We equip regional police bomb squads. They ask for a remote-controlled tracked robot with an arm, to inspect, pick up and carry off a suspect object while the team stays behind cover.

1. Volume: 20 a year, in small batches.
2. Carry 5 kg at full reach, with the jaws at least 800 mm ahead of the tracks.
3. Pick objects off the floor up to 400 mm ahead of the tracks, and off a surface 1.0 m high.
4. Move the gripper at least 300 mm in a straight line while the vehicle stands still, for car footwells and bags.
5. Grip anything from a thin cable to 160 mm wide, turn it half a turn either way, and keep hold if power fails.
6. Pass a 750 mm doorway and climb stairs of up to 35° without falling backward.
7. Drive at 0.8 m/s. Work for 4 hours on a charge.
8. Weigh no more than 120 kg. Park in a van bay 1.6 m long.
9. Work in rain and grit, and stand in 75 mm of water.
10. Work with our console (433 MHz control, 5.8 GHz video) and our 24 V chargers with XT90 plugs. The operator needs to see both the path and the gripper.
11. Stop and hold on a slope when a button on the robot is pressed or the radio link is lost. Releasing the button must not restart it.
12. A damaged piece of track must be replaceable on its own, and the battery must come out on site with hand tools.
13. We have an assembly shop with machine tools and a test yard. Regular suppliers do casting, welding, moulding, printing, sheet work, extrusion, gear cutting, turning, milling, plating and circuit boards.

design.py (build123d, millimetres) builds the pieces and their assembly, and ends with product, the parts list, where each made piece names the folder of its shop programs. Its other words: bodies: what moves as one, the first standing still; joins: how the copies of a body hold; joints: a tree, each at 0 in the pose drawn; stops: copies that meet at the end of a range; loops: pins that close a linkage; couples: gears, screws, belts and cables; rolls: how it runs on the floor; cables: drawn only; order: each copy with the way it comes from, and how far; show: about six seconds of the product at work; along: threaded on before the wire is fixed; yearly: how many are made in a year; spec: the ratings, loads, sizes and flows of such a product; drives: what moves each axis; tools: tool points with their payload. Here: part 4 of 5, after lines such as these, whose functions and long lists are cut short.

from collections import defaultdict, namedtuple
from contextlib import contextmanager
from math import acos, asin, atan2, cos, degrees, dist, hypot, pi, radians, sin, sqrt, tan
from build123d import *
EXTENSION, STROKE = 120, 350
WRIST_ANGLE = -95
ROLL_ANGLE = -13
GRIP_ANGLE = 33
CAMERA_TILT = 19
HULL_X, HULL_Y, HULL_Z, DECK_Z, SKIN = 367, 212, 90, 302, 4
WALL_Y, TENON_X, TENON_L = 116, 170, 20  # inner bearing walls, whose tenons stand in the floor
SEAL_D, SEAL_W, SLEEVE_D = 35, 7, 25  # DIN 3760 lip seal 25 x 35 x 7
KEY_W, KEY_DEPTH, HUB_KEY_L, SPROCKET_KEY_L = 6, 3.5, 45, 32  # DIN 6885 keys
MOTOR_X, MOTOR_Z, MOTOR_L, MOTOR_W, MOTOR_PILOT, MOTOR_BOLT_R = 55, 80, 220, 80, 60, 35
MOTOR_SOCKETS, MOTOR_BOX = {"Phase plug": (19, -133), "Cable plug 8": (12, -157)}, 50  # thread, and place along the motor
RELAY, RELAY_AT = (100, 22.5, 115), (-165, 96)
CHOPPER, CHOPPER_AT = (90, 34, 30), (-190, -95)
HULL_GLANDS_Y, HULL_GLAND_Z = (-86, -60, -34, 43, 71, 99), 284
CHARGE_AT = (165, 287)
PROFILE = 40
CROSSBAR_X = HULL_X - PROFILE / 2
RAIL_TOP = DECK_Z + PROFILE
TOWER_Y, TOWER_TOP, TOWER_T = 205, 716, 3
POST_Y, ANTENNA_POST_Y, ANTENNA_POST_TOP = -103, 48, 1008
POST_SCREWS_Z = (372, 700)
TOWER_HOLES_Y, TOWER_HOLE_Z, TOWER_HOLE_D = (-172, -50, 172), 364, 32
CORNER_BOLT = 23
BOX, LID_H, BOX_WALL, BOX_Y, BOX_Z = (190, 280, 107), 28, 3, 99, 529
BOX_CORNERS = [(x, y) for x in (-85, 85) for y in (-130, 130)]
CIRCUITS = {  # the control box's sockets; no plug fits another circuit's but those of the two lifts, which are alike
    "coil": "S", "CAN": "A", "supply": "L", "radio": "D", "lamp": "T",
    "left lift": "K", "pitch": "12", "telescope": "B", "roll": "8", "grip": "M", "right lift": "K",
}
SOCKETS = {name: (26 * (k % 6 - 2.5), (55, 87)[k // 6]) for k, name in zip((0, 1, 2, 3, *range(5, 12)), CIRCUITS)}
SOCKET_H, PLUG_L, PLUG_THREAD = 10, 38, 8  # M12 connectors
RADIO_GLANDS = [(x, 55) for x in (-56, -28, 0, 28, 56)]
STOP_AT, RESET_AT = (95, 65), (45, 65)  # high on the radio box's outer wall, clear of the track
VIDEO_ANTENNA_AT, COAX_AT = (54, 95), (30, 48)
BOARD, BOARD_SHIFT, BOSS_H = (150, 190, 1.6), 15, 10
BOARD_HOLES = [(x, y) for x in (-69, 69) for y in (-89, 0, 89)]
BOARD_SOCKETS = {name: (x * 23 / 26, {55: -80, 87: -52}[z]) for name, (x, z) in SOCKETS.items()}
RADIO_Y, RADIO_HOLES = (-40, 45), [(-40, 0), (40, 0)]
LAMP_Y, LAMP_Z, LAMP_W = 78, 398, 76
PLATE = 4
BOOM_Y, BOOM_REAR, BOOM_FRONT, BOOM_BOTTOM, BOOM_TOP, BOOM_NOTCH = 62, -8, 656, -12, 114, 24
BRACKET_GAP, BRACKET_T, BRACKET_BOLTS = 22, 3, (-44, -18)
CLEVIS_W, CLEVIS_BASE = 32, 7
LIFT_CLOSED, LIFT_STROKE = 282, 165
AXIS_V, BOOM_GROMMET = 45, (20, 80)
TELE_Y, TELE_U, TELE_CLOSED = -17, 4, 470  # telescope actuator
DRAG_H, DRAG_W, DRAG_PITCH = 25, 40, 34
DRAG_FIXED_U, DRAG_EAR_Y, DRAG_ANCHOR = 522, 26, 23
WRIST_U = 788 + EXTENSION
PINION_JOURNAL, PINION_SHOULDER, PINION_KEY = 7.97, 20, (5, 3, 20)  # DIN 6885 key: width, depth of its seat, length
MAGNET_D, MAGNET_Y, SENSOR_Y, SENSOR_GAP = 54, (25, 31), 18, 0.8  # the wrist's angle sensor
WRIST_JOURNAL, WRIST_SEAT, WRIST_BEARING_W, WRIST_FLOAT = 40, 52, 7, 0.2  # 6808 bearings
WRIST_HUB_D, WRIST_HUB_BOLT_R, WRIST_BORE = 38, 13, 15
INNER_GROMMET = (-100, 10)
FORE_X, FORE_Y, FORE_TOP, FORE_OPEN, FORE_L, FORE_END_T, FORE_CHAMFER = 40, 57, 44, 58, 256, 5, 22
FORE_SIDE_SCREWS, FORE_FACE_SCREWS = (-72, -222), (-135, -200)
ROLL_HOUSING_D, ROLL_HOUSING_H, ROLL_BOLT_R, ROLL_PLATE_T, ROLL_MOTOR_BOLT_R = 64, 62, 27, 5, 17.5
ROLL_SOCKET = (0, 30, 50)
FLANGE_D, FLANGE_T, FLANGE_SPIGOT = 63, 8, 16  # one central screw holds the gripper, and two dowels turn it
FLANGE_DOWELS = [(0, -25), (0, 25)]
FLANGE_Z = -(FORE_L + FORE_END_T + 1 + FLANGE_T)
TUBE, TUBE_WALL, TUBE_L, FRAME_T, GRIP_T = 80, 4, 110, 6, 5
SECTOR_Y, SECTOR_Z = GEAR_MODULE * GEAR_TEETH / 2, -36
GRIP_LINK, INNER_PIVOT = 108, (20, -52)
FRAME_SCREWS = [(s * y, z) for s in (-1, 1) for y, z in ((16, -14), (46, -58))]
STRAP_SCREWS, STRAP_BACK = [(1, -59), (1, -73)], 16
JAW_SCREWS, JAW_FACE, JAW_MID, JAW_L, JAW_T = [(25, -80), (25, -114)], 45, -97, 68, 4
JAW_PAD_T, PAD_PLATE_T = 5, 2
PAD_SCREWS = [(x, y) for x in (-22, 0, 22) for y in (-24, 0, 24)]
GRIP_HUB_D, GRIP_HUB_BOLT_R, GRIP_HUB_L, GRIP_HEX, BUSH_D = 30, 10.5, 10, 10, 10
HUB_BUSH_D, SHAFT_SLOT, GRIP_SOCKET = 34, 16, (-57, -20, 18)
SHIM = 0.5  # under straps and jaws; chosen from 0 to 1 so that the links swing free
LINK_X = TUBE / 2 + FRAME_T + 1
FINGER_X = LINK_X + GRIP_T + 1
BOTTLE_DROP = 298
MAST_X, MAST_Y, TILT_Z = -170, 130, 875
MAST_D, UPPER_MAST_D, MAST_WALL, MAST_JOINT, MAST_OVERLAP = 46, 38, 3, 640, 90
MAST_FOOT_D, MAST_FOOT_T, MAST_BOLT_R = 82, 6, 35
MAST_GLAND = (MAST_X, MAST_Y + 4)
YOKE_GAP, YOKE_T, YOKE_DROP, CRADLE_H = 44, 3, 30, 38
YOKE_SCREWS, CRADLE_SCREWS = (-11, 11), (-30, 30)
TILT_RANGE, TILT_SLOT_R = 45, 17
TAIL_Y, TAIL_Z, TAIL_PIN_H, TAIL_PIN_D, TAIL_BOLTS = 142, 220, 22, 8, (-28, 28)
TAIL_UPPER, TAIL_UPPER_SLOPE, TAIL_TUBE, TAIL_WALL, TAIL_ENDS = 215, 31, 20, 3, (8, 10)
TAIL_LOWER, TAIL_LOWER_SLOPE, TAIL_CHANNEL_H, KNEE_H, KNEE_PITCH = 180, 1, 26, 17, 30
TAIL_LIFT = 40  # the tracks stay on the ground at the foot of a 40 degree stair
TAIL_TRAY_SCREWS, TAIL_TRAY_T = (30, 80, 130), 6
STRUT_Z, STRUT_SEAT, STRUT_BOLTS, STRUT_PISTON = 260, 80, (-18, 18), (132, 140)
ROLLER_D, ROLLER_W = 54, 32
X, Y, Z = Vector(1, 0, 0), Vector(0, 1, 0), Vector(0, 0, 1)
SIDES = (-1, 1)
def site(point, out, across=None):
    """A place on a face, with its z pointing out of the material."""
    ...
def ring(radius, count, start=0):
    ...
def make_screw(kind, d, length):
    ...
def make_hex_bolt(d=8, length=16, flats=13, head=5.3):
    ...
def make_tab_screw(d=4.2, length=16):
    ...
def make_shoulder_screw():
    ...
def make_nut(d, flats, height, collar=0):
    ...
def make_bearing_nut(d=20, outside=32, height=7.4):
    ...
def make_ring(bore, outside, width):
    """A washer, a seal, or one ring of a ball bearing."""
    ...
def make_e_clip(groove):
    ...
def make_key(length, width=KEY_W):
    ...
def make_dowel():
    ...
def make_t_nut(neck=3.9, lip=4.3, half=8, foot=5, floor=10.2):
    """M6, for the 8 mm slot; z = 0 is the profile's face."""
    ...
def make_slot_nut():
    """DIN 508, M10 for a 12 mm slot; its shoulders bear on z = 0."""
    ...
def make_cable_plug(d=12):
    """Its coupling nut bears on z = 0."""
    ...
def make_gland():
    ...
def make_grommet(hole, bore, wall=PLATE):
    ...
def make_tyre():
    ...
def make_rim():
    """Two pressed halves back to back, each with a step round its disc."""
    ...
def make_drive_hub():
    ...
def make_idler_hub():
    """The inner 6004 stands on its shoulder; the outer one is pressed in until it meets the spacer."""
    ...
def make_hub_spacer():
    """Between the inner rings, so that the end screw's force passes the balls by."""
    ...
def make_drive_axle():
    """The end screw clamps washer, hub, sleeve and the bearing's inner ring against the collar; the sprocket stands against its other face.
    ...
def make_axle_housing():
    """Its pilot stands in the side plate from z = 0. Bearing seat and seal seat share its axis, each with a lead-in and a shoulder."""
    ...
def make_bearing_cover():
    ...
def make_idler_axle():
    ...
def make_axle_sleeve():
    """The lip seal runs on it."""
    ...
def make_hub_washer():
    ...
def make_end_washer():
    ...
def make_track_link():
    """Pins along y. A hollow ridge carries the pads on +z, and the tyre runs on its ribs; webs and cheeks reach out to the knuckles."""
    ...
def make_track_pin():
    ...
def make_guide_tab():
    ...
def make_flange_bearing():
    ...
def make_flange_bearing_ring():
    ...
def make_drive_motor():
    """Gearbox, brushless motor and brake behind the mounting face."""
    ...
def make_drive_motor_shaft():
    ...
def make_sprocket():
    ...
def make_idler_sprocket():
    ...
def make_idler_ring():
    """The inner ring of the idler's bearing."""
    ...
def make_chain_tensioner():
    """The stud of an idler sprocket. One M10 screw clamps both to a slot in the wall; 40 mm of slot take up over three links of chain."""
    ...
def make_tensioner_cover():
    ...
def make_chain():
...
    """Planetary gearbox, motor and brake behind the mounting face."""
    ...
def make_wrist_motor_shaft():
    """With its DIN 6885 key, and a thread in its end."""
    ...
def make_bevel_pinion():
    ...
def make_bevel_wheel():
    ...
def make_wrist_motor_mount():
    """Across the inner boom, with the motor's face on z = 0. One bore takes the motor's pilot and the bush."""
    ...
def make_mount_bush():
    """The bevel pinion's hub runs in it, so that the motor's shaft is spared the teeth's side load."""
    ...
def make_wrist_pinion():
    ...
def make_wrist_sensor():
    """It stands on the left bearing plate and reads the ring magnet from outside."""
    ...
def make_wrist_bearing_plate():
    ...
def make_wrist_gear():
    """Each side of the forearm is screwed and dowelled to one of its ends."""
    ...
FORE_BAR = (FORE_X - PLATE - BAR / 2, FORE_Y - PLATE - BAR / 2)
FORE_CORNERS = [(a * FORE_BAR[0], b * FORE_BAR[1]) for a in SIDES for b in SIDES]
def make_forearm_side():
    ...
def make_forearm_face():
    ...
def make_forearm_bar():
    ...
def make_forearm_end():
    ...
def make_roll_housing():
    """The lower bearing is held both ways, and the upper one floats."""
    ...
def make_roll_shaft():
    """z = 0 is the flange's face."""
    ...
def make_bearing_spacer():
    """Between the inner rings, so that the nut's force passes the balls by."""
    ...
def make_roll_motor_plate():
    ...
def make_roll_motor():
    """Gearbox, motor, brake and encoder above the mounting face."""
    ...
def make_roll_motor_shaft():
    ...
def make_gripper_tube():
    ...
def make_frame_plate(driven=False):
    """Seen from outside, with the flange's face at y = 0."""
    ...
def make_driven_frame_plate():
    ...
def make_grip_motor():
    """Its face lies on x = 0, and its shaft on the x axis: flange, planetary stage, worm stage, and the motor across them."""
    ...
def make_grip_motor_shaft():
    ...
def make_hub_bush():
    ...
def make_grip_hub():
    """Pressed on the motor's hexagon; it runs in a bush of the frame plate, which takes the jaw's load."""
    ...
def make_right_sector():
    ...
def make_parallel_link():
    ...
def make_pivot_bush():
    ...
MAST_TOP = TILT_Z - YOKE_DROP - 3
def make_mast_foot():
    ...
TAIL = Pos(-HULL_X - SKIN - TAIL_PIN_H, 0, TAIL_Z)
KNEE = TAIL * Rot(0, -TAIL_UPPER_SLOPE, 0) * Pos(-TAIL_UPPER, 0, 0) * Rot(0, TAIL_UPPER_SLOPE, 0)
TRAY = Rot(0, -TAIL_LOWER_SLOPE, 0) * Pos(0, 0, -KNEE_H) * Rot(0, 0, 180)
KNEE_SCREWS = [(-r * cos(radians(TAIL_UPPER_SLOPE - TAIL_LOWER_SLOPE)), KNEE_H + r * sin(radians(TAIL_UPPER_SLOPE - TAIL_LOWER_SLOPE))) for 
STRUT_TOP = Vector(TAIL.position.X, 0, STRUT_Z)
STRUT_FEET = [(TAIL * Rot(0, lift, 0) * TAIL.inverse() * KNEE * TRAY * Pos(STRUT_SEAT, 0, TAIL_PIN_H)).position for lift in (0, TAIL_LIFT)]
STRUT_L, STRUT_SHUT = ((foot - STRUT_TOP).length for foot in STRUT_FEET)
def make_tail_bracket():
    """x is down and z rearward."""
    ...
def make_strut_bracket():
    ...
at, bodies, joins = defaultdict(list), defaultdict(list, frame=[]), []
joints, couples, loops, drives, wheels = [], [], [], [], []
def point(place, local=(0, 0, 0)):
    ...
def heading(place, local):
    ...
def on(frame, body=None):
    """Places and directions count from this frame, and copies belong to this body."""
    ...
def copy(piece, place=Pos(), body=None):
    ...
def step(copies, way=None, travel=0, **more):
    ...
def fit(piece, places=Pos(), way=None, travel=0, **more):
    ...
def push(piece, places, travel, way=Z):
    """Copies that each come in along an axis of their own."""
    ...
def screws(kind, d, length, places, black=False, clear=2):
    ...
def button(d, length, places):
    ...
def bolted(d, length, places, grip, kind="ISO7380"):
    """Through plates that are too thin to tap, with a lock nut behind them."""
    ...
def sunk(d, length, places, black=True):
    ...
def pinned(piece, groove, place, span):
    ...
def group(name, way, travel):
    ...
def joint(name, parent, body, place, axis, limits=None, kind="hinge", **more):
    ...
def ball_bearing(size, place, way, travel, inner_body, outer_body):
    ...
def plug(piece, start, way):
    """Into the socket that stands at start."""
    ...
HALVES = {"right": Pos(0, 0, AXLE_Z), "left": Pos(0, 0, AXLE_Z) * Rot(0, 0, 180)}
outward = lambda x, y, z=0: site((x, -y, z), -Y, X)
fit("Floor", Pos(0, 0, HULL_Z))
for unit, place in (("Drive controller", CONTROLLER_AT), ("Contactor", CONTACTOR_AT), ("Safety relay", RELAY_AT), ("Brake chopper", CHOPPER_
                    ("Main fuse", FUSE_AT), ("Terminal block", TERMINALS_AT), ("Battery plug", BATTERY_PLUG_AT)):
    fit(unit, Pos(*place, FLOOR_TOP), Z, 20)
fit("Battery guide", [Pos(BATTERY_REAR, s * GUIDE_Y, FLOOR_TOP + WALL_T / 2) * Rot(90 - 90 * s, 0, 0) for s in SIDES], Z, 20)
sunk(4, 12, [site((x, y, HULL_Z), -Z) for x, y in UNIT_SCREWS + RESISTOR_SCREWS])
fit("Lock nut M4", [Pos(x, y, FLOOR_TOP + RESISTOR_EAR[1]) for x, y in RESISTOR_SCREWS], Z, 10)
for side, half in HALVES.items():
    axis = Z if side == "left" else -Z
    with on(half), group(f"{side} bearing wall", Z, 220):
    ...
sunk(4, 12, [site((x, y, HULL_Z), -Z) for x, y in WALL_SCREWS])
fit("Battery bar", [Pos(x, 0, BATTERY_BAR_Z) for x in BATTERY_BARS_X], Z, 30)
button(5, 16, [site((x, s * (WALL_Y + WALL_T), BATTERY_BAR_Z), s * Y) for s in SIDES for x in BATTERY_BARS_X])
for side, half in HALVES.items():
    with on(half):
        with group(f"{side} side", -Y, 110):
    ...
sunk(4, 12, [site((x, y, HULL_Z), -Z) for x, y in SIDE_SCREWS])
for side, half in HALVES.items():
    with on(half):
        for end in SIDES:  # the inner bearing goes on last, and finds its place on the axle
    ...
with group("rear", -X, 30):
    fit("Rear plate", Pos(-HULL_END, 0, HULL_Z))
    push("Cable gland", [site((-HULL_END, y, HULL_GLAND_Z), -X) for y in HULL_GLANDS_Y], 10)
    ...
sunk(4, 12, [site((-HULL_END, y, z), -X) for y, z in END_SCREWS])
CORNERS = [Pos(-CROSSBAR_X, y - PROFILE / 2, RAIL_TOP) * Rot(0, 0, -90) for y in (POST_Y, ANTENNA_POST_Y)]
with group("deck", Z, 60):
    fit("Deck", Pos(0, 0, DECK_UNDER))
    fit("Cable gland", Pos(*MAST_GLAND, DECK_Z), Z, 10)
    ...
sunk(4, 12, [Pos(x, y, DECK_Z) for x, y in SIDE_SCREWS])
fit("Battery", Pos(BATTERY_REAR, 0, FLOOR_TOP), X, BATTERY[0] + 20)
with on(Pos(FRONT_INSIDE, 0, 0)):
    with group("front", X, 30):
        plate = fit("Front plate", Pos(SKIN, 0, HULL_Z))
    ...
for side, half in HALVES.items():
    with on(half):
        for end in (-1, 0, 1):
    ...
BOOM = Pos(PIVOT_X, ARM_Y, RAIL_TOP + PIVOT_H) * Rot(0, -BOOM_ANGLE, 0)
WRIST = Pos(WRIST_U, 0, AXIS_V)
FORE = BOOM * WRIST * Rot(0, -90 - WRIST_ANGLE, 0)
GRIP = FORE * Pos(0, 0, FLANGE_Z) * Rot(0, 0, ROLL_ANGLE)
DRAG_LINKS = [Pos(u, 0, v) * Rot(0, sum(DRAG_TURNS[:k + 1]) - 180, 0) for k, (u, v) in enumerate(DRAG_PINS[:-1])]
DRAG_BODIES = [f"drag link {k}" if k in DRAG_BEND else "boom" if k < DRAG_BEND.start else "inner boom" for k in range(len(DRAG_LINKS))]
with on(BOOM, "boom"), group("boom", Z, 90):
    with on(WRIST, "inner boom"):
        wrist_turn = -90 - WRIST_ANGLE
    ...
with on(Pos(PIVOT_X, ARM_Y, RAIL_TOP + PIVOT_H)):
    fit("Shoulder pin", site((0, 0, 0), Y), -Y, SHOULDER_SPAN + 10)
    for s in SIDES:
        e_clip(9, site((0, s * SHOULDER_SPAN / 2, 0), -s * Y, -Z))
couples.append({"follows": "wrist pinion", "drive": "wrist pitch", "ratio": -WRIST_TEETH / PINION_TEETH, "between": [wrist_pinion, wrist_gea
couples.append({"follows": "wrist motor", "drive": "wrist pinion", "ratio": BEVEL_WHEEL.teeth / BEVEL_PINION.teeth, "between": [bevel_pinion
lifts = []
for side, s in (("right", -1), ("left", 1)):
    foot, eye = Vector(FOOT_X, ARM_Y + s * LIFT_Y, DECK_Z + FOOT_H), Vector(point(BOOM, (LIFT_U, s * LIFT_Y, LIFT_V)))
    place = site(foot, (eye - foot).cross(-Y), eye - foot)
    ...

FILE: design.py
# ---------------------------------------------------------------- Forearm
with on(FORE, "forearm"):
    fit("Forearm side", Pos(0, PLATE / 2 - FORE_Y, 0), -Y, 10)
    button(5, 12, [site((x, -FORE_Y, z), -Y) for x, z in ring(WRIST_HUB_BOLT_R, 4, 45)])
    with group("forearm", Y, 120):
        with on(Pos(0, 0, -FORE_L)):
            fit("Roll housing")
            bearings = [ball_bearing(6004, Pos(), -Z, 45, "gripper", "forearm")]
            step([copy("Bearing spacer", Pos(0, 0, 12), "gripper")], Z, 55)
            bearings += [ball_bearing(6004, Pos(0, 0, 24), Z, 45, "gripper", "forearm")]
            fit("Forearm end", Pos(0, 0, -FORE_END_T), -Z, 10)
            sunk(4, 12, [site((x, y, -FORE_END_T), -Z) for x, y in ring(ROLL_BOLT_R, 4, 45)])
            fit("Forearm bar", [Pos(x, y, FORE_L) * Rot(0, -90, 0) for x, y in FORE_CORNERS], Z, 10)
            sunk(5, 16, [site((x, y, -FORE_END_T), -Z) for x, y in FORE_CORNERS])
            with on(Pos(), "gripper"):
                shaft = fit("Roll shaft", Pos(0, 0, FLANGE_Z + FORE_L) * Rot(0, 0, ROLL_ANGLE), -Z, 75)
                dowels = push("Dowel", [Pos(0, 0, FLANGE_Z + FORE_L) * Rot(0, 0, ROLL_ANGLE) * site((x, y, FLANGE_T), -Z) for x, y in FLANGE_DOWELS], 10)
                joins += [[piece, shaft, "press"] for piece in [inner for inner, _ in bearings] + dowels]
                fit("Shim ring", Pos(0, 0, 36), Z, 30)
                fit("Bearing nut", Pos(0, 0, 37), Z, 30)
            with on(Pos(0, 0, ROLL_HOUSING_H)):
                with group("roll motor", Z, 30):
                    fit("Roll motor plate")
                    roll_motor = step([copy("Roll motor", Pos(0, 0, ROLL_PLATE_T)), copy("Roll motor shaft", Pos(0, 0, ROLL_PLATE_T) * Rot(0, 0, ROLL_ANGLE), "gripper")], Z, 35)
                    sunk(3, 10, [site((x, y, 0), -Z) for x, y in ring(ROLL_MOTOR_BOLT_R, 4)])
                screws("ISO4762", 4, 12, [Pos(x, y, ROLL_PLATE_T) for x, y in ring(ROLL_BOLT_R, 4, 45)])
                plug("Cable plug 8", Vector(ROLL_SOCKET) + Z * ROLL_PLATE_T, Z)
        for s in SIDES:
            fit("Forearm face", Pos(s * (FORE_X - PLATE / 2), 0, 0), s * X, 10)
            button(5, 12, [site((s * FORE_X, k * FORE_BAR[1], z), s * X) for z in FORE_FACE_SCREWS for k in SIDES])
    for s in SIDES:
        if s > 0:
            fit("Forearm side", Pos(0, FORE_Y - PLATE / 2, 0), Y, 10)
            button(5, 12, [site((x, FORE_Y, z), Y) for x, z in ring(WRIST_HUB_BOLT_R, 4, 45)])
        button(5, 12, [site((k * FORE_BAR[0], s * FORE_Y, z), s * Y) for z in FORE_SIDE_SCREWS for k in SIDES])
joint("wrist pitch", "inner boom", "forearm", FORE, -Y, [-108 - WRIST_ANGLE, 90 - WRIST_ANGLE])
joint("wrist roll", "forearm", "gripper", GRIP, Z, [-180 - ROLL_ANGLE, 180 - ROLL_ANGLE])

# ---------------------------------------------------------------- Gripper
GRIP_SHUT, GRIP_OPEN = (degrees(asin((JAW_FACE + JAW_PAD_T + gap / 2 - SECTOR_Y) / GRIP_LINK)) for gap in (0, 180))
GRIP_RANGE = [round(GRIP_SHUT - GRIP_ANGLE, 1), round(GRIP_OPEN - GRIP_ANGLE, 1)]
sectors, jaw_pads = {}, []


def bushed(piece, place, holes, inward):
    """A flat link with its bushes, whose flanges face the gripper's middle."""
    link = fit(piece, place)
    for hole in holes:
        bush = fit("Pivot bush", place * site((*hole, inward * GRIP_T / 2), -inward * Z), Vector(heading(place, inward * Z)), 8)
        joins.append([bush, link, "press"])
    return link


def shimmed(places, way):
    """Screws through a link and a shim into a strap or a jaw."""
    fit("Shim", [place * Pos(0, 0, -GRIP_T - SHIM) for place in places], way, 30)
    button(4, 10, places)


with on(GRIP, "gripper"), group("gripper", -Z, 20):
    fit("Gripper tube")
    drive = Pos(TUBE / 2 - TUBE_WALL, -SECTOR_Y, SECTOR_Z)
    turned_out = site((0, 0, 0), X, (0, cos(radians(GRIP_ANGLE)), -sin(radians(GRIP_ANGLE))))
    grip_motor = step([copy("Grip motor", drive), copy("Grip motor shaft", drive * turned_out, "right sector")], -Y, 120)
    with on(drive):
        plug("Cable plug M", GRIP_SOCKET, -Y)
    fit("Frame plate", site((-TUBE / 2, 0, 0), -X, -Y), -X, 10)
    with group("driven frame plate", X, 15):
        plate = fit("Driven frame plate", site((TUBE / 2, 0, 0), X, Y))
        joins += [[fit("Hub bush", site((TUBE / 2 + FRAME_T, -SECTOR_Y, SECTOR_Z), -X), X, 10), plate, "press"]]
    with on(Pos(), "right sector"):
        joins += [[fit("Grip hub", Pos(LINK_X, -SECTOR_Y, SECTOR_Z) * turned_out, X, 15), grip_motor[1], "press"]]
    for k in SIDES:
        for y, z in FRAME_SCREWS:
            sunk(4, 16 if k > 0 > y else 10, [site((k * (TUBE / 2 + FRAME_T), y, z), k * X)], black=False)
    for side, s in (("right", -1), ("left", 1)):
        upright = site((0, s * SECTOR_Y, SECTOR_Z), -s * X, -s * Y)  # x toward the other jaw, y up
        swung = Rot(0, 0, -GRIP_ANGLE)
        elbow = Pos(*point(swung, (0, -GRIP_LINK, 0)))
        with on(upright):
            joint("grip" if s < 0 else "left jaw", "gripper", f"{side} sector", Pos(), -Z, GRIP_RANGE)
            joint(f"{side} elbow", f"{side} sector", f"{side} finger", elbow, Z, GRIP_RANGE)
            for k in SIDES:
                face = ("rear", "front")[k * s < 0]
                plane, driven = Pos(0, 0, k * (LINK_X + GRIP_T / 2)), (side, face) == ("right", "front")
                screw_at = lambda seat: site((0, 0, k * seat), k * Z)
                with on(Pos(), f"{side} sector"):
                    if driven:
                        sectors[side, face] = fit("Driven sector", swung * plane, k * Z, 10)
                        button(4, 12, [swung * Pos(x, y, 0) * screw_at(LINK_X + GRIP_T) for x, y in ring(GRIP_HUB_BOLT_R, 4, 45) + [(0, 0)]])
                    else:
                        with group(f"{side} {face} sector", k * Z, 10):
                            sectors[side, face] = bushed(f"{side.title()} sector", swung * plane, [(0, 0)], -k)
                body = f"{side} {face} link"
                with on(Pos(*INNER_PIVOT), body), group(body, k * Z, 10):
                    bushed("Parallel link", swung * plane, [(0, 0)], -k)
                push("Shoulder screw", [Pos(*pivot) * screw_at(LINK_X - 1) for pivot in [INNER_PIVOT] + [(0, 0)] * (not driven)], 20)
                joint(body, "gripper", body, Pos(*INNER_PIVOT), -Z, GRIP_RANGE)
                loops.append({"between": [body, f"{side} finger"], "at": point(GRIP * upright * elbow * Pos(*INNER_PIVOT) * plane), "axis": heading(GRIP, X)})
            with on(swung, f"{side} sector"):
                fit("Strap", site((-STRAP_BACK, sum(b for _, b in STRAP_SCREWS) / 2, 0), X, Y), -X, 30)
                for k in SIDES:
                    shimmed([site((a, b, k * (LINK_X + GRIP_T)), k * Z) for a, b in STRAP_SCREWS], -X)
            with on(elbow, f"{side} finger"):
                with group(f"{side} jaw", -X - Y, 60):
                    with on(site((JAW_FACE, JAW_MID, 0), -X, Y)):
                        fit("Jaw")
                        backing = fit("Pad plate", Pos(), -Z, 10)
                        jaw_pads.append(fit("Jaw pad", Pos(0, 0, -PAD_PLATE_T), -Z, 10))
                        joins.append([jaw_pads[-1], backing, "glue"])
                        button(3, 10, [site((x, y, -PAD_PLATE_T), -Z) for x, y in PAD_SCREWS])
                    for k in SIDES:
                        with group(f"{side} finger {k + 2}", k * Z, 10):
                            bushed("Finger", Pos(0, 0, k * (FINGER_X + GRIP_T / 2)), [(0, 0), INNER_PIVOT], -k)
                        shimmed([site((a, b, k * (FINGER_X + GRIP_T)), k * Z) for a, b in JAW_SCREWS], -X)
                for k in SIDES:
                    for pivot, body in (((0, 0), f"{side} sector"), (INNER_PIVOT, f"{side} {('rear', 'front')[k * s < 0]} link")):
                        with on(Pos(*pivot), body):
                            push("Shoulder screw", [site((0, 0, k * (FINGER_X - 1)), k * Z)], 20)
                            push("Thin nut M6", [site((0, 0, k * LINK_X), -k * Z)], 10)
    couples.append({"follows": "left jaw", "drive": "grip", "ratio": 1, "between": [sectors["left", "front"], sectors["right", "front"]]})
with on(GRIP, "gripper"):
    fit("End washer", site((0, 0, -TUBE_WALL), -Z), Y, TUBE_L)
    screws("ISO4762", 8, 20, [site((0, 0, -TUBE_WALL - 3), -Z)])

# ---------------------------------------------------------------- Tower
TOWER_BACK = -HULL_X - TOWER_T
BOXES = {s: site((TOWER_BACK, s * BOX_Y, BOX_Z), -X, -Y) for s in SIDES}
for post, y, corner in zip(("Tower post", "Antenna post"), (POST_Y, ANTENNA_POST_Y), CORNERS):
    with group(post.lower(), Z, 20):
        fit(post, Pos(-CROSSBAR_X, y, RAIL_TOP))
        nuts = [site((-HULL_X, y, z), -X, Z) for z in POST_SCREWS_Z] + [site((-CROSSBAR_X, y - PROFILE / 2, RAIL_TOP + CORNER_BOLT), -Y, Z)]
        fit("T nut M6", nuts, -Z, TOWER_TOP - RAIL_TOP)
        fit("Corner bracket", corner, -Y, 10)
        button(6, 14, [corner * site((5, 0, CORNER_BOLT), X)])
    button(6, 14, [corner * Pos(CORNER_BOLT, 0, 5)])
with group("tower plate", -X, 10):
    plate = fit("Tower plate", Pos(-HULL_X, 0, DECK_Z))
    joins += [[grommet, plate, "snap"] for grommet in push("Large grommet", [site((TOWER_BACK, y, TOWER_HOLE_Z), -X) for y in TOWER_HOLES_Y[1:]], 10)]
button(6, 14, [site((TOWER_BACK, y, z), -X) for y, z in TOWER_BOLTS])
fit("Post cap", Pos(-CROSSBAR_X, ANTENNA_POST_Y, ANTENNA_POST_TOP), Z, 5)
fit("Whip antenna", Pos(-CROSSBAR_X, ANTENNA_POST_Y, ANTENNA_POST_TOP + 3), Z, 20)
for s, name, glands in ((-1, "Control box", SOCKETS.values()), (1, "Radio box", RADIO_GLANDS)):
    with on(BOXES[s]):
        with group(name.lower(), Z, 20):
            fit(name)
            with on(Pos(0, BOARD_SHIFT, BOSS_H)):
                if s < 0:
                    fit("Arm board", Pos(), Z, BOX[2])
                else:
                    with group("radios", Z, BOX[2]):
                        fit("Radio plate")
                        for unit, y in zip(("Control radio", "Video transmitter"), RADIO_Y):
                            fit(unit, Pos(0, y, 2), Z, 10)
                            button(3, 8, [site((x, y, 0), -Z) for x, _ in RADIO_HOLES])
                button(3, 8, [Pos(x, y, BOARD[2] if s < 0 else 2) for x, y in BOARD_HOLES])
            for piece, (x, z) in zip([f"Panel socket {code}" if s < 0 else "Cable gland" for code in CIRCUITS.values()], glands):
                push(piece, [site((x, -BOX_END, z), -Y, Z)], 12)
            push("Gland nut", [site((x, BOX_WALL - BOX_END, z), Y, Z) for x, z in glands], 8)
            if s > 0:
                stem, bulkhead = (site((x, BOX_END, z), Y) for x, z in (VIDEO_ANTENNA_AT, COAX_AT))
                step([copy("Video antenna", stem), copy("Video antenna cap", stem * Pos(0, 0, 104))], Y, 12)
                fit("Coax bulkhead", bulkhead, Y, 12)
                push("Coax nut", [place * site((0, 0, -BOX_WALL), -Z) for place in (stem, bulkhead)], 8)
                for piece, place in (("Stop button", STOP_AT), ("Reset button", RESET_AT)):
                    fit(piece, site((-BOX_SIDE, *place), -X), -X, 50)
                    fit("Panel nut", site((BOX_WALL - BOX_SIDE, *place), X), X, 50)
        button(5, 16, [site((x, y, -TOWER_T), -Z) for x, y in BOX_CORNERS])
        fit("Box lid", Pos(0, 0, BOX[2] + LID_H) * Rot(180, 0, 0), Z, 10)
        screws("ISO4762", 4, 16, [Pos(x, y, BOX[2] + 6) for x, y in BOX_CORNERS], black=True)
with on(BOXES[-1]):
    for circuit, (x, z) in SOCKETS.items():
        plug(f"Cable plug {CIRCUITS[circuit]}", (x, PLUG_THREAD - BOX_END - SOCKET_H, z), -Y)

with on(Pos(CROSSBAR_X, LAMP_Y, 0)):
    fit("Lamp bracket", Pos(0, 0, RAIL_TOP), Z, 10)
    button(6, 14, [Pos(0, 0, RAIL_TOP + 3)])
    step([copy("Lamp", Pos(0, 0, LAMP_Z)), copy("Lamp lens", Pos(0, 0, LAMP_Z))], X, 70)
    button(6, 10, [site((0, s * (LAMP_W / 2 + 3), LAMP_Z), s * Y) for s in SIDES])

# ---------------------------------------------------------------- Mast and camera
CAMERA = Pos(MAST_X, MAST_Y, TILT_Z) * Rot(0, CAMERA_TILT, 0) * Pos(0, 0, CRADLE_H)
with on(Pos(MAST_X, MAST_Y, 0)):
    fit("Lower mast", Pos(0, 0, DECK_Z + MAST_FOOT_T), Z, 40)
    screws("ISO4026", 5, 5, [site(way * (MAST_D / 2 + 5) + Z * (DECK_Z + 26), way) for way in (X, Y)])
    fit("Mast collar", Pos(0, 0, MAST_JOINT), Z, 30)
    screws("ISO4026", 5, 5, [site(way * (MAST_D / 2 + 5) + Z * (MAST_JOINT - 12), way) for way in (Y, -X)])
    fit("Upper mast", Pos(0, 0, MAST_JOINT - MAST_OVERLAP), Z, MAST_OVERLAP + 30)
    button(5, 10, [site(way * (UPPER_MAST_D / 2 + 10) + Z * (MAST_JOINT + 8), way) for way in (X, -Y)])
    fit("Mast plug", Pos(0, 0, MAST_TOP), Z, 30)
    button(5, 10, [site((0, s * UPPER_MAST_D / 2, MAST_TOP - 10), s * Y) for s in SIDES])
    yoke = fit("Camera yoke", Pos(0, 0, TILT_Z - YOKE_DROP), Z, 10)
    button(5, 12, [Pos(x, 0, TILT_Z - YOKE_DROP + YOKE_T) for x in YOKE_SCREWS])
    fit("Tilt spacer", site((0, -YOKE_GAP / 2, TILT_Z), Y), Z, 35)
with on(CAMERA, "camera"), group("camera", Z, 50):
    step([copy(piece) for piece in ("Camera housing", "Camera window", "Camera hood", "Zoom camera")])
    push("Cable gland", [site((-80, 0, 20), -X)], 10)
    cradle = fit("Camera cradle", Rot(180, 0, 0), -Z, 10)
    button(5, 10, [site((x, 0, -YOKE_T), -Z) for x in CRADLE_SCREWS])
with on(Pos(MAST_X, MAST_Y, TILT_Z)):
    cheek = YOKE_GAP / 2 + 2 * YOKE_T
    push("Wide washer M8", [site((0, s * cheek, 0), s * Y) for s in SIDES], 5)
    button(8, 70, [site((0, -cheek - 2, 0), -Y)])
    fit("Lock nut M8", site((0, cheek + 2, 0), Y), Y, 15)
    tilt_lock = bolted(4, 12, [site((0, -cheek, -TILT_SLOT_R), -Y)], 2 * YOKE_T, "ISO4762")[0]
    joint("camera tilt", "frame", "camera", Pos(), -Y, [CAMERA_TILT - TILT_RANGE, CAMERA_TILT + TILT_RANGE], holds_by=[cradle, yoke])

# ---------------------------------------------------------------- Tail
UPPER_ARM = TRAY.inverse() * Rot(0, 90 - TAIL_UPPER_SLOPE, 0)
with on(KNEE * TRAY, "tail"), group("tail", X, 40):
    fit("Tail tray")
    fit("Strut bracket", Pos(STRUT_SEAT, 0, 0), Z, 10)
    bolted(6, 16, [site((STRUT_SEAT + b, 0, -TAIL_TRAY_T), -Z) for b in STRUT_BOLTS], BRACKET_T + TAIL_TRAY_T)
    for s in SIDES:
        with on(Pos(0, s * TAIL_Y, 0)):
            fit("Lower tail arm", Pos(), Z, 10)
            bolted(5, 16, [site((x, 0, -TAIL_TRAY_T), -Z) for x in TAIL_TRAY_SCREWS], BRACKET_T + TAIL_TRAY_T)
            with group(f"tail arm {s + 2}", Z, 45), on(UPPER_ARM):
                arm = fit("Upper tail arm")
                joins += [[bush, arm, "press"] for bush in push("Pivot bush", [site((0, k * TAIL_TUBE / 2, TAIL_UPPER), -k * Y) for k in SIDES], 8, -Z)]
            fit("Knee shim", [site((x, k * TAIL_TUBE / 2, z), k * Y) for x, z in KNEE_SCREWS for k in SIDES], Z, 20)
            bolted(6, 40, [site((x, s * BRACKET_W / 2, z), s * Y) for x, z in KNEE_SCREWS], BRACKET_W)
            with on(Pos(TAIL_LOWER, 0, KNEE_H)):
                reach = BRACKET_W / 2 + ROLLER_W + 2
                fit("Roller spacer", site((0, -BRACKET_GAP / 2, 0), Y), Z, 20)
                for k in SIDES:
                    body, place = f"roller {2 + s + (k > 0)}", site((0, k * (reach - ROLLER_W / 2 - 1), 0), Y)
                    step([copy("Roller", place, body), copy("Roller core", place, body), copy("Roller sleeve", place)], k * Y, 10)
                    joint(body, "tail", body, place, Z)
                screws("ISO4762", 8, 110, [site((0, s * reach, 0), s * Y)])
                fit("Lock nut M8", site((0, -s * reach, 0), -s * Y), -s * Y, 20)
for s in SIDES:
    pinned("Tail pin", 6, site(TAIL.position + Y * (s * (TAIL_Y - CLEVIS_W / 2)), -s * Y, X), CLEVIS_W + 0.4)
strut_foot, strut_swing = STRUT_FEET[0], (STRUT_FEET[0] - STRUT_TOP).get_angle(STRUT_FEET[1] - STRUT_TOP)
place = site(STRUT_TOP, (strut_foot - STRUT_TOP).cross(-Y), strut_foot - STRUT_TOP)
strut = step([copy("Gas strut", place, "strut"), copy("Gas strut rod", place * Pos(STRUT_L, 0, 0), "strut rod")], Z - X, 40)
pinned("Strut pin", 6, site(STRUT_TOP - Y * (BRACKET_W / 2), -Y, X), BRACKET_W + 0.4)
with on(Pos(), "tail"):
    pinned("Strut pin", 6, site(strut_foot - Y * (BRACKET_W / 2), -Y, -Z), BRACKET_W + 0.4)
joint("tail", "frame", "tail", TAIL, Y, [0, TAIL_LIFT], holds_by=strut)  # the strut's lever is 35 to 40: with the tail's weight the rollers bear 50 to 70 N before the stop
joint("strut eye", "frame", "strut", place, -Y, [0, round(strut_swing, 2)])
joint("strut stroke", "strut", "strut rod", place, X, [round(STRUT_SHUT - STRUT_L, 2), 0], "slide")
loops.append({"between": ["strut rod", "tail"], "at": list(strut_foot), "axis": [0, 1, 0]})

# ---------------------------------------------------------------- The bottle in the jaws
with on(GRIP, "bottle"):
    fit("Bottle", Pos(0, 0, -BOTTLE_DROP), -Z, 190)
    joint("bottle", "gripper", "bottle", Pos(0, 0, -BOTTLE_DROP), -Z, [0, 190], "slide", loose=True, holds_by=["Bottle-1", jaw_pads[0]])

drives += [
    {"joint": "shoulder", "by": lifts[0], "rated": 720, "peak": 900, "speed": 3, "brake": True},  # both 2000 N actuators push, on a lever of 180 or more; one is named
    {"joint": "telescope", "by": telescope, "rated": 500, "peak": 700, "speed": 20, "brake": True},
    {"joint": "wrist pitch", "by": wrist_motor, "rated": 45, "peak": 70, "speed": 15, "brake": True},  # the gearmotor's 14 and 20 N m through 4:1 of bevel and spur gears, less a tenth for friction
    {"joint": "wrist roll", "by": roll_motor, "rated": 10, "peak": 15, "speed": 30, "brake": True},
    {"joint": "grip", "by": grip_motor, "rated": 30, "peak": 40, "speed": 9, "brake": True},
]


# ================================================================ Cables
def way(frame, body, *points):
    return [(body, Vector(point(frame, p))) for p in points]


def fixed(*points):
    return way(Pos(), "frame", *points)


def lay(corners, radius):
    """Straight runs between the corners, each corner rounded as far as its neighbours allow."""
    legs = [b - a for (_, a), (_, b) in zip(corners, corners[1:])]
    turns = [0] + [tan(radians(a.get_angle(b)) / 2) for a, b in zip(legs, legs[1:])] + [0]
    room = [leg.length / max(turns[k] + turns[k + 1], 0.01) for k, leg in enumerate(legs)]
    through = []
    for k, (body, corner) in enumerate(corners):
        cut = turns[k] * min([radius] + room[max(k - 1, 0):k + 1])
        for n, side in ((k - 1, -1), (k, 1)):
            if 0 <= n < len(legs):
                along = legs[n].normalized()
                place = corner + along * side * cut
                if not through or dist(place, through[-1][1]) > 2:
                    through.append([body, [round(v, 2) for v in place], [round(v, 4) for v in along]])
    return through


def cable(d, *runs, finish="black rubber"):
    return {"d": d, "finish": finish, "through": [p for run in runs for p in run]}


def lead(d, corners, finish="black rubber"):
    return cable(d, lay(corners, 5 * d), finish=finish)


def pigtail(circuit, d):
    """Inside the control box, from a socket of the arm board to the panel socket."""
    (x, z), (u, v) = SOCKETS[circuit], BOARD_SOCKETS[circuit]
    return lead(d, way(BOXES[-1], "frame", (u, v + BOARD_SHIFT, BOSS_H + BOARD[2]), (u, v + BOARD_SHIFT, z), (x, -112, z), (x, 8 - BOX_END, z)))


def from_plug(circuit, below):
    """From a plug under the control box down to the given height."""
    x, z = SOCKETS[circuit]
    return way(BOXES[-1], "frame", (x, 2 - BOX_END - SOCKET_H - PLUG_L, z), (x, below - BOX_Z, z))


def motor_lead(side, piece, d, y):
    """From a plug under a drive motor to the end of the controller."""
    face, z = HALVES[side] * outward(MOTOR_X, WALL_Y, MOTOR_Z), MOTOR_SOCKETS[piece][1]
    end = Vector(point(face, (0, 2 - MOTOR_BOX - PLUG_THREAD - PLUG_L, z)))
    return lead(d, fixed(end, (end.X, end.Y, 106), (-100, y, 106), (-127, y, 106)), "black rubber" if d > 5 else GREY)


def to_radio(gland, radio, below):
    x, z = RADIO_GLANDS[gland]
    y = RADIO_Y[radio] + BOARD_SHIFT
    return way(BOXES[1], "frame", (x, below - BOX_Z, z), (x, y - 45, z), (0.7 * x, y, z), (0.7 * x, y, 34))


def through_tower(hole, lane):
    y, z = shifted(ring(9, 5), (TOWER_HOLES_Y[hole], TOWER_HOLE_Z))[lane]
    return fixed((-400, y, 308), (-400, y, z), (-316, y, z))


def along_boom(circuit, lane, d, outside, inside):
    """Up the boom's back, round into the drag chain and through it to the last link."""
    v, turn = DRAG_PINS[0][1], DRAG_FIXED_U + 62 - inside
    back = way(BOOM, "boom", (-70, outside, BOOM_TOP + 7), (turn, outside, BOOM_TOP + 7), (turn, inside, v), (DRAG_FIXED_U + 10, inside, v))
    links = [[body, point(BOOM * place, (DRAG_PITCH / 2, inside, 0)), heading(BOOM * place, X)] for place, body in zip(DRAG_LINKS[:-1], DRAG_BODIES)]
    return lay(from_plug(circuit, 308) + through_tower(1, lane) + back, 6 * d) + links


def out_of_chain(y, v):
    end = DRAG_PINS[-1]
    return way(BOOM * DRAG_LINKS[-1], "inner boom", (13, y, 0)) + way(BOOM, "inner boom", (end[0], y, end[1]), (end[0], y, AXIS_V + v))


def deck_left(socket_run, lane, y, d):
    return socket_run + through_tower(2, lane) + fixed((-312, y, DECK_Z + d / 2 + 0.5))


RED, GREY, TIP = "#c0281e rubber", "grey rubber", BOOM * WRIST
GRIP_PLUG_END = Vector(TUBE / 2 - TUBE_WALL, -SECTOR_Y, SECTOR_Z) + Vector(GRIP_SOCKET) - Y * (PLUG_THREAD + PLUG_L - 2)
PITCH_PLUG_END = (mount * Pos(WRIST_SOCKET)).position + X * (PLUG_THREAD + PLUG_L - 2)
SENSOR_PLUG_END = Vector(SENSOR_SOCKET) - X * (PLUG_THREAD + PLUG_L - 2)
ROLL_PLUG_END = Vector(ROLL_SOCKET) + Z * (ROLL_HOUSING_H + ROLL_PLATE_T - FORE_L + PLUG_THREAD + PLUG_L - 2)
LOOP_U = BOOM_FRONT - (WRIST_U - EXTENSION) + 16  # the wrist's loops turn this far ahead of the outer boom's mouth when the telescope is right in
GRIP_LEAD = lay(  # 480 hang free below the wrist's axis; half a turn of the roll either way takes 390
    out_of_chain(-9, 50) + way(TIP, "inner boom", (LOOP_U, -9, 46), (LOOP_U, -56, 48), (-52, -62, 62))
    + way(FORE, "forearm", (8, -72, -15), (-20, -85, -70), (-54, -232, -172)) + way(GRIP, "gripper", (8, -255, -2), GRIP_PLUG_END - Y * 65, GRIP_PLUG_END), 90)

# The ties that hold the cables to walls and rails are left out
# Rails
#   24 V live, 60 A: battery 24 V 40 Ah, its plug, main fuse, isolator, contactor's inlet, distribution block. Through 3 A fuses in the block it
#     feeds the radio box (0.6 A), the arm board's logic (0.2 A), and the safety relay with the coil and the drive brakes (1.5 A). The charge socket
#     has its own port and fuse in the pack.
#   24 V switched, 60 A: behind the contactor. It feeds the drive controller (2 x 20 A, 2 x 32 A for seconds) and, through a 15 A fuse in the
#     block, a 16 A L-coded plug and a 30 A XT60 inlet, the arm board (10.4 A running, 13.6 A with every bridge at its limit).
#     The brake chopper lies on the controller's terminals and holds this rail to 32 V with the contactor open or the pack full: its resistor
#     takes 680 W, a 20 degree descent gives 385 W at most, and the controller limits its braking current to 20 A.
#   12 V, 0.5 A: from the video transmitter to both cameras.   5 V and 3.3 V, 0.2 A: on the arm board, for logic and position sensors.
# Stop circuit
#   Both contacts of the stop button go to the safety relay, each on two cores. The relay closes only when the reset button is pressed and let go
#     while the contactor's mirror contact shows it open, so freeing the stop button starts nothing.
#   First contact: the contactor's coil (0.3 A). The "coil" cable takes both ends of the coil to the arm board, where the watchdog's transistor
#     grounds it, the processor reads it, and a gate puts all six bridges to sleep and so sets the wrist's brakes while it is dead.
#   Second contact, in series with the contactor's auxiliary contact: the only supply of the drive brakes (2 x 0.5 A) and of one torque-off input of
#     the drive controller. Third contact: its other torque-off input. So button or watchdog sets the brakes whatever the motors feed back.
# Loads
#   Drive motors: phases (30 A at rated torque, 35 A plugs), and Hall sensors with brakes, each in their own cable from the drive controller, which listens on CAN.
#   Arm, running current and limit: lift actuators 2.5 and 3.2 A each, telescope 1.7 and 2.4 A, wrist pitch 1.3 and 1.9 A (on two poles each way),
#     roll 0.6 and 0.9 A, grip 0.6 and 0.8 A. Each has a 0.2 ohm bridge and a sensor input on the arm board, and one cable; a fault of any bridge
#     stops all six. The brakes of pitch and roll (0.25 A, fused 1 A) have two cores of their cable and a switch on the board, and so has the
#     lamp (0.7 A, fused 1.25 A). Three cores of the pitch cable go on from the motor's plug to the sensor on the wrist's own shaft.
#   Control radio: supply and serial link from the arm board.
cables = [
    # battery plug, main fuse, isolator, contactor, drive controller, and back
    lead(6, fixed((100, 20, 128), (100, 20, 168), (100, 101, 168), (193, 101, 168), (193, 101, 116)), RED),
    lead(6, fixed((237, 101, 116), (237, 101, 245), (237, 186, 245), (-170, 186, 245), (-205, 172, 222), (-243, 172, 222), (-243, 172, 259)), RED),
    lead(6, fixed((-245, 158, 259), (-245, 158, 228), (-245, 60, 228), (-301, 0, 215), (-301, 0, 158)), RED),
    lead(6, fixed((-319, 0, 158), (-319, 0, 192), (-248, 50, 192), (-248, 50, 126)), RED),
    lead(6, fixed((100, -20, 128), (100, -20, 165), (60, -70, 165), (-200, -70, 165), (-248, -50, 165), (-248, -50, 126))),
    # distribution block: live, switched and minus; charge socket
    lead(4, fixed((-301, -2, 154), (-301, -70, 154), (-240, -100, 154), (191, -101, 154), (191, -101, 122)), RED),
    lead(4, fixed((-319, -2, 156), (-319, -76, 160), (-240, -100, 160), (199, -101, 160), (199, -101, 122)), RED),
    lead(4, fixed((100, -28, 128), (100, -28, 146), (100, -93, 146), (207, -93, 146), (207, -93, 122))),
    lead(5, fixed((-361, *CHARGE_AT), (-325, *CHARGE_AT), (-290, 193, 262), (104, 193, 262), (104, 0, 262), (104, 0, 128))),
    # brake chopper and its resistor
    lead(6, fixed((-253, -35, 112), (-280, -35, 112), (-280, CHOPPER_AT[1], 112), (-233, CHOPPER_AT[1], 112)), RED),
    lead(5, fixed((-147, CHOPPER_AT[1], 112), (-81, CHOPPER_AT[1], 112))),
    # safety relay: its supply, the contactor's coil and contacts, the controller's torque-off inputs and brake supply
    lead(4, fixed((239, -110, 122), (239, -110, 166), (-98, -110, 166), (-98, -80, 178), (-98, RELAY_AT[1], 178), (-117, RELAY_AT[1], 178)), RED),
    lead(5, fixed((-213, RELAY_AT[1], 140), (-250, RELAY_AT[1], 140), (-275, 55, 120), (-310, 55, 120), (-310, 17, 120)), GREY),
    lead(4, fixed((-213, RELAY_AT[1], 165), (-234, RELAY_AT[1], 165), (-234, 45, 165), (-248, 20, 165), (-248, 20, 126)), GREY),
    # drive motors
    *(motor_lead(side, piece, d, s * y) for side, s in (("right", 1), ("left", -1)) for piece, d, y in (("Phase plug", 8, 17), ("Cable plug 8", 5, 41))),
    # inside the control box
    *(pigtail(circuit, 6 if circuit == "supply" else 4) for circuit in CIRCUITS),
    # hull to boxes: arm supply (switched, live and two grounds), CAN, both ends of the contactor's coil, radio supply
    lead(7, from_plug("supply", HULL_GLAND_Z) + fixed((-300, -86, HULL_GLAND_Z), (-200, -104, HULL_GLAND_Z), (112, -104, HULL_GLAND_Z), (112, -104, 178), (215, -104, 178), (215, -104, 122))),
    lead(5, from_plug("CAN", HULL_GLAND_Z) + fixed((-300, -60, HULL_GLAND_Z), (-248, -20, 220), (-248, -20, 126)), GREY),
    lead(4, from_plug("coil", HULL_GLAND_Z) + fixed((-345, -34, HULL_GLAND_Z), (-345, -45, 120), (-310, -45, 120), (-310, -17, 120)), GREY),
    lead(5, fixed((231, -95, 122), (231, -95, 188), (104, -86, 188), (104, -86, HULL_GLAND_Z), (-150, 71, HULL_GLAND_Z)) + to_radio(3, 1, HULL_GLAND_Z), RED),
    # stop and reset buttons (six cores), control radio, antennas, cameras, lamp
    lead(6, fixed((-213, RELAY_AT[1], 190), (-262, RELAY_AT[1], 190), (-262, RELAY_AT[1], 240), (-300, 43, HULL_GLAND_Z))
         + way(BOXES[1], "frame", (56, HULL_GLAND_Z - BOX_Z, 55), (56, -90, 55), (56, 0, 75), (10, *STOP_AT), (43 - BOX_SIDE, *STOP_AT)), GREY),
    lead(3, way(BOXES[1], "frame", (28 - BOX_SIDE, STOP_AT[0] - 8, STOP_AT[1]), (28 - BOX_SIDE, RESET_AT[0] + 8, RESET_AT[1])), GREY),
    lead(4, from_plug("radio", 322) + fixed((-442, -92, 322), (-442, 105, 322)) + to_radio(1, 0, 322)),
    lead(2.5, way(BOXES[1], "frame", (30, 12, 21), (30, 25, 21), (30, 25, 48), (30, 133, 48))),
    lead(2.5, way(BOXES[1], "frame", (30, 146, 48), (30, 220, 48)) + fixed((-384, 52, 900), (-384, 48, 1026), (-358, 48, 1015))),
    lead(2.5, way(BOXES[1], "frame", (30, 92, 21), (30, 110, 21), (54, 110, 95), (54, 133, 95))),

    lead(4, way(CAMERA, "camera", (-28, 0, 20), (-130, 0, 20)) + fixed((-280, MAST_Y, 822), (-228, MAST_Y, 822), (-215, MAST_Y, 861), (MAST_X, MAST_Y, 861), (MAST_X, MAST_Y, 400), (*MAST_GLAND, 340), (*MAST_GLAND, 266),
                                                                   (-215, 134, 264), (-232, 99, 264), (-275, 99, HULL_GLAND_Z)) + to_radio(2, 1, HULL_GLAND_Z)),  # with a drip loop behind the yoke
    lead(4, deck_left(to_radio(0, 1, 308)[::-1], 0, 208.5, 4) + fixed((300, 208.5, 305), (300, 70, 346), (325, 10, 346), (392, 0, 346), (414, 0, 308), (383, 0, 261)), RED),
    lead(4, deck_left(from_plug("lamp", 302) + fixed((-442, -144, 302), (-442, 150, 302)), 1, 204, 4) + fixed((280, 204, 305), (275, 78, 398), (310, 78, 398))),
    # lift actuators
    cable(7, lay(from_plug("right lift", 308) + through_tower(1, 3) + fixed((-290, -70, 412), (-305, -150, 412), (-318, -182, 370), (-305, -178, 306), (126, -178, 306))
                 + way(Pos(), "right lift", (181, -190, 358), (231, -190, 392), (233, -150, 385)), 45)),
    cable(7, lay(deck_left(from_plug("left lift", 308) + fixed((-458, 170, 308)), 2, 197, 7) + fixed((116, 197, 306)) + way(Pos(), "left lift", (181, 125, 358), (231, 122, 392), (233, 80, 385)), 45)),
    # telescope, wrist pitch, wrist roll, grip
    lead(6, from_plug("telescope", 308) + through_tower(1, 4) + way(BOOM, "boom", (-60, *BOOM_GROMMET), (29, *BOOM_GROMMET), (29, 20, 60))),
    cable(5, along_boom("pitch", 2, 5, 41, 10), lay(out_of_chain(10, 62) + way(TIP, "inner boom", (*INNER_GROMMET, 62), (*INNER_GROMMET, 22), (-160, PITCH_PLUG_END.Y, 0), PITCH_PLUG_END), 20)),
    lead(3, way(TIP, "inner boom", SENSOR_PLUG_END, SENSOR_PLUG_END - X * 75, PITCH_PLUG_END + Vector(25, 0, 4), PITCH_PLUG_END + Z * 3)),
    cable(7, along_boom("roll", 1, 7, 48, 0), lay(out_of_chain(0, 48) + way(TIP, "inner boom", (LOOP_U, 0, 50), (LOOP_U, -46, 56), (-60, -56, 72))
                                                  + way(FORE, "forearm", (-8, -72, -10), (45, -72, -85), (98, -35, -125), (92, ROLL_SOCKET[1], -50), (*ROLL_SOCKET[:2], -52), ROLL_PLUG_END), 90)),
    cable(7, along_boom("grip", 0, 7, 55, -9), GRIP_LEAD),
    cable(11, GRIP_LEAD[-5:], finish="#d8281a plastic"),  # spiral wrap on the gripper's lead
]


def copies(name, piece):
    return [place * piece for place in at[name]]


if __name__ == "__main__":
    assembly = Compound(children=[
        *copies("Floor", make_floor()),  # Floor
        *copies("Drive controller", make_drive_controller()),  # Drive controller
        *copies("Contactor", make_floor_unit("contactor")),  # Contactor
        *copies("Safety relay", make_safety_relay()),  # Safety relay
        *copies("Brake chopper", make_brake_chopper()),  # Brake chopper
        *copies("Brake resistor", make_brake_resistor()),  # Brake resistor
        *copies("Main fuse", make_floor_unit("fuse")),  # Main fuse
        *copies("Terminal block", make_floor_unit("terminals")),  # Terminal block
        *copies("Battery plug", make_battery_plug()),  # Battery plug
        *copies("Battery guide", make_battery_guide()),  # Battery guide
        *copies("Countersunk screw M4x12 black", make_screw("ISO10642", 4, 12)),  # Countersunk screw M4x12 black
        *copies("Bearing wall", make_bearing_wall()),  # Bearing wall
        *copies("Drive motor", make_drive_motor()),  # Drive motor
        *copies("Drive motor shaft", make_drive_motor_shaft()),  # Drive motor shaft
        *copies("Chain tensioner", make_chain_tensioner()),  # Chain tensioner
        *copies("Slot nut", make_slot_nut()),  # Slot nut
        *copies("Idler sprocket", make_idler_sprocket()),  # Idler sprocket
        *copies("Idler ring", make_idler_ring()),  # Idler ring
        *copies("Heavy washer M10", make_ring(10.5, 25, 4)),  # Heavy washer M10
        *copies("Tensioner cover", make_tensioner_cover()),  # Tensioner cover
        *copies("Phase plug", make_cable_plug(MOTOR_SOCKETS["Phase plug"][0])),  # Phase plug
        *copies("Sprocket", make_sprocket()),  # Sprocket
        *copies("Set screw M6x8", make_screw("ISO4026", 6, 8)),  # Set screw M6x8
        *copies("Flange bearing", make_flange_bearing()),  # Flange bearing
        *copies("Flange bearing ring", make_flange_bearing_ring()),  # Flange bearing ring
        *copies("Cap screw M8x20", make_screw("ISO4762", 8, 20)),  # Cap screw M8x20
        *copies("Drive axle", make_drive_axle()),  # Drive axle
        *copies("Axle housing", make_axle_housing()),  # Axle housing
        *copies("Bearing cover", make_bearing_cover()),  # Bearing cover
        *copies("Sprocket key", make_key(SPROCKET_KEY_L)),  # Sprocket key
        *copies("Hub key", make_key(HUB_KEY_L)),  # Hub key
        *copies("Drive chain", make_chain()),  # Drive chain
        *copies("Set screw M5x5", make_screw("ISO4026", 5, 5)),  # Set screw M5x5
        *copies("Side plate", make_side_plate()),  # Side plate
        *copies("Lip seal", make_ring(SLEEVE_D, SEAL_D, SEAL_W)),  # Lip seal
        *copies("Idler axle", make_idler_axle()),  # Idler axle
        *copies("End washer", make_end_washer()),  # End washer
        *copies("Front plate", make_front_plate()),  # Front plate
        *copies("Front gasket", make_front_gasket()),  # Front gasket
        *copies("Driving camera", make_drive_camera()),  # Driving camera
        *copies("Button screw M3x10", make_screw("ISO7380", 3, 10)),  # Button screw M3x10
        *copies("Button screw M6x6", make_screw("ISO7380", 6, 6)),  # Button screw M6x6
        *copies("Rear plate", make_rear_plate()),  # Rear plate
        *copies("Cable gland", make_gland()),  # Cable gland
        *copies("Charge socket", make_charge_socket()),  # Charge socket
        *copies("Tail bracket", make_tail_bracket()),  # Tail bracket
        *copies("Button screw M3x8", make_screw("ISO7380", 3, 8)),  # Button screw M3x8
        *copies("Button screw M6x20", make_screw("ISO7380", 6, 20)),  # Button screw M6x20
        *copies("Lock nut M6", make_nut(6, 10, 5.2, 1.8)),  # Lock nut M6
        *copies("Strut bracket", make_strut_bracket()),  # Strut bracket
        *copies("Button screw M6x14", make_screw("ISO7380", 6, 14)),  # Button screw M6x14
        *copies("Deck", make_deck()),  # Deck
        *copies("Grommet", make_grommet(16, 11)),  # Grommet
        *copies("Rail", make_rail()),  # Rail
        *copies("T nut M6", make_t_nut()),  # T nut M6
        *copies("Crossbar", make_crossbar()),  # Crossbar
        *copies("Shoulder bracket", make_shoulder_bracket()),  # Shoulder bracket
        *copies("Button screw M6x16", make_screw("ISO7380", 6, 16)),  # Button screw M6x16
        *copies("Actuator bracket", make_actuator_bracket()),  # Actuator bracket
        *copies("Stop button", make_stop_button()),  # Stop button
        *copies("Reset button", make_reset_button()),  # Reset button
        *copies("Panel nut", make_nut(22, 27, 5)),  # Panel nut
        *copies("Isolator", make_isolator()),  # Isolator
        *copies("Mast foot", make_mast_foot()),  # Mast foot
        *copies("Button screw M5x16", make_screw("ISO7380", 5, 16)),  # Button screw M5x16
        *copies("Lock nut M5", make_nut(5, 8, 4.7, 1.5)),  # Lock nut M5
        *copies("Countersunk screw M5x16 black", make_screw("ISO10642", 5, 16)),  # Countersunk screw M5x16 black
        *copies("Battery", make_battery()),  # Battery
        *copies("Battery bar", make_battery_bar()),  # Battery bar
        *copies("Battery pad", make_battery_pad()),  # Battery pad
        *copies("Button screw M5x12", make_screw("ISO7380", 5, 12)),  # Button screw M5x12
        *copies("Axle sleeve", make_axle_sleeve()),  # Axle sleeve
        *copies("Drive hub", make_drive_hub()),  # Drive hub
        *copies("Rim", make_rim()),  # Rim
        *copies("Tyre", make_tyre()),  # Tyre
        *copies("Wheel bolt", make_hex_bolt()),  # Wheel bolt
        *copies("Hub washer", make_hub_washer()),  # Hub washer
        *copies("Idler hub", make_idler_hub()),  # Idler hub
        *copies("Hub spacer", make_hub_spacer()),  # Hub spacer
        *copies("Bearing 6004 inner", make_ring(20, 27, 12)),  # Bearing 6004 inner
        *copies("Bearing 6004 outer", make_ring(27.3, 42, 12)),  # Bearing 6004 outer
        *copies("Track link", make_track_link()),  # Track link
        *copies("Guide tab", make_guide_tab()),  # Guide tab
        *copies("Tab screw", make_tab_screw()),  # Tab screw
        *copies("Track pin", make_track_pin()),  # Track pin
        *copies("E clip 5", make_e_clip(5)),  # E clip 5
        *copies("Wrist motor", make_wrist_motor()),  # Wrist motor
        *copies("Wrist motor shaft", make_wrist_motor_shaft()),  # Wrist motor shaft
        *copies("Wrist motor mount", make_wrist_motor_mount()),  # Wrist motor mount
        *copies("Mount bush", make_mount_bush()),  # Mount bush
        *copies("Bevel pinion", make_bevel_pinion()),  # Bevel pinion
        *copies("Bevel wheel", make_bevel_wheel()),  # Bevel wheel
        *copies("Wrist pinion", make_wrist_pinion()),  # Wrist pinion
        *copies("Pinion key", make_key(PINION_KEY[2], PINION_KEY[0])),  # Pinion key
        *copies("Ring magnet", make_ring(WRIST_JOURNAL + 4.05, MAGNET_D, MAGNET_Y[1] - MAGNET_Y[0])),  # Ring magnet
        *copies("Wrist sensor", make_wrist_sensor()),  # Wrist sensor
        *copies("Sensor plug", make_cable_plug(SENSOR_PLUG_D)),  # Sensor plug
        *copies("Button screw M3x20", make_screw("ISO7380", 3, 20)),  # Button screw M3x20
        *copies("Countersunk screw M5x12 black", make_screw("ISO10642", 5, 12)),  # Countersunk screw M5x12 black
        *copies("Wrist cover", make_wrist_cover()),  # Wrist cover
        *copies("Inner side", make_inner_side()),  # Inner side
        *copies("Wrist gear", make_wrist_gear()),  # Wrist gear
        *copies("Wrist bearing plate", make_wrist_bearing_plate()),  # Wrist bearing plate
        *copies("Bearing 6808 inner", make_ring(WRIST_JOURNAL, 44.5, WRIST_BEARING_W)),  # Bearing 6808 inner
        *copies("Bearing 6808 outer", make_ring(44.8, WRIST_SEAT, WRIST_BEARING_W)),  # Bearing 6808 outer
        *copies("Dowel", make_dowel()),  # Dowel
        *copies("Inner bar", make_inner_bar()),  # Inner bar
        *copies("Slide runner", make_slide_runner()),  # Slide runner
        *copies("Slide", make_slide()),  # Slide
        *copies("Button screw M4x8", make_screw("ISO7380", 4, 8)),  # Button screw M4x8
        *copies("Telescope actuator", make_actuator(TELE_CLOSED - 20, Plane.XY)),  # Telescope actuator
        *copies("Telescope actuator rod", make_actuator_rod(TELE_CLOSED - 30)),  # Telescope actuator rod
        *copies("Telescope front pin", make_telescope_front_pin()),  # Telescope front pin
        *copies("E clip 8", make_e_clip(8)),  # E clip 8
        *copies("Telescope rear pin", make_telescope_rear_pin()),  # Telescope rear pin
        *copies("Countersunk screw M5x10 black", make_screw("ISO10642", 5, 10)),  # Countersunk screw M5x10 black
        *copies("Inner bottom", make_inner_bottom()),  # Inner bottom
        *copies("Inner top", make_inner_top()),  # Inner top
        *copies("Boom side", make_boom_side()),  # Boom side
        *copies("Boom ear", make_boom_ear()),  # Boom ear
        *copies("Shoulder bush", make_shoulder_bush()),  # Shoulder bush
        *copies("Boom top bar", make_boom_top_bar()),  # Boom top bar
        *copies("Boom bottom bar", make_boom_bottom_bar()),  # Boom bottom bar
        *copies("Button screw M4x8 black", make_screw("ISO7380", 4, 8)),  # Button screw M4x8 black
        *copies("Boom bottom", make_boom_bottom()),  # Boom bottom
        *copies("Boom top", make_boom_top()),  # Boom top
        *copies("Boom end", make_boom_end()),  # Boom end
        *copies("Button screw M5x12 black", make_screw("ISO7380", 5, 12)),  # Button screw M5x12 black
        *copies("Lift pin", make_lift_pin()),  # Lift pin
        *copies("Lift spacer", make_lift_spacer()),  # Lift spacer
        *copies("Drag chain anchor", make_drag_chain_anchor()),  # Drag chain anchor
        *copies("Drag chain shoe", make_drag_chain_shoe()),  # Drag chain shoe
        *copies("Drag chain outer link", make_drag_link(True)),  # Drag chain outer link
        *copies("Drag chain inner link", make_drag_link(False)),  # Drag chain inner link
        *copies("Shoulder pin", make_shoulder_pin()),  # Shoulder pin
        *copies("E clip 9", make_e_clip(9)),  # E clip 9
        *copies("Lift actuator", make_actuator(LIFT_CLOSED - 20)),  # Lift actuator
        *copies("Lift actuator rod", make_actuator_rod(LIFT_CLOSED - 22)),  # Lift actuator rod
        *copies("Actuator pin", make_actuator_pin()),  # Actuator pin
        *copies("Wide washer M5", make_ring(5.3, 15, 1.2)),  # Wide washer M5
        *copies("Button screw M5x10", make_screw("ISO7380", 5, 10)),  # Button screw M5x10
        *copies("Roll housing", make_roll_housing()),  # Roll housing
        *copies("Bearing spacer", make_bearing_spacer()),  # Bearing spacer
        *copies("Forearm end", make_forearm_end()),  # Forearm end
        *copies("Forearm bar", make_forearm_bar()),  # Forearm bar
        *copies("Roll shaft", make_roll_shaft()),  # Roll shaft
        *copies("Shim ring", make_ring(20.1, 26, 1)),  # Shim ring
        *copies("Bearing nut", make_bearing_nut()),  # Bearing nut
        *copies("Roll motor plate", make_roll_motor_plate()),  # Roll motor plate
        *copies("Roll motor", make_roll_motor()),  # Roll motor
        *copies("Roll motor shaft", make_roll_motor_shaft()),  # Roll motor shaft
        *copies("Countersunk screw M3x10 black", make_screw("ISO10642", 3, 10)),  # Countersunk screw M3x10 black
        *copies("Cap screw M4x12", make_screw("ISO4762", 4, 12)),  # Cap screw M4x12
        *copies("Forearm face", make_forearm_face()),  # Forearm face
        *copies("Forearm side", make_forearm_side()),  # Forearm side
        *copies("Gripper tube", make_gripper_tube()),  # Gripper tube
        *copies("Grip motor", make_grip_motor()),  # Grip motor
        *copies("Grip motor shaft", make_grip_motor_shaft()),  # Grip motor shaft
        *copies("Driven frame plate", make_driven_frame_plate()),  # Driven frame plate
        *copies("Countersunk screw M4x16", make_screw("ISO10642", 4, 16)),  # Countersunk screw M4x16
        *copies("Countersunk screw M4x10", make_screw("ISO10642", 4, 10)),  # Countersunk screw M4x10
        *copies("Frame plate", make_frame_plate()),  # Frame plate
        *copies("Grip hub", make_grip_hub()),  # Grip hub
        *copies("Hub bush", make_hub_bush()),  # Hub bush
        *copies("Shim", make_ring(4.1, 8, SHIM)),  # Shim
        *copies("Right sector", make_right_sector()),  # Right sector
        *copies("Pivot bush", make_pivot_bush()),  # Pivot bush
        *copies("Parallel link", make_parallel_link()),  # Parallel link
        *copies("Shoulder screw", make_shoulder_screw()),  # Shoulder screw
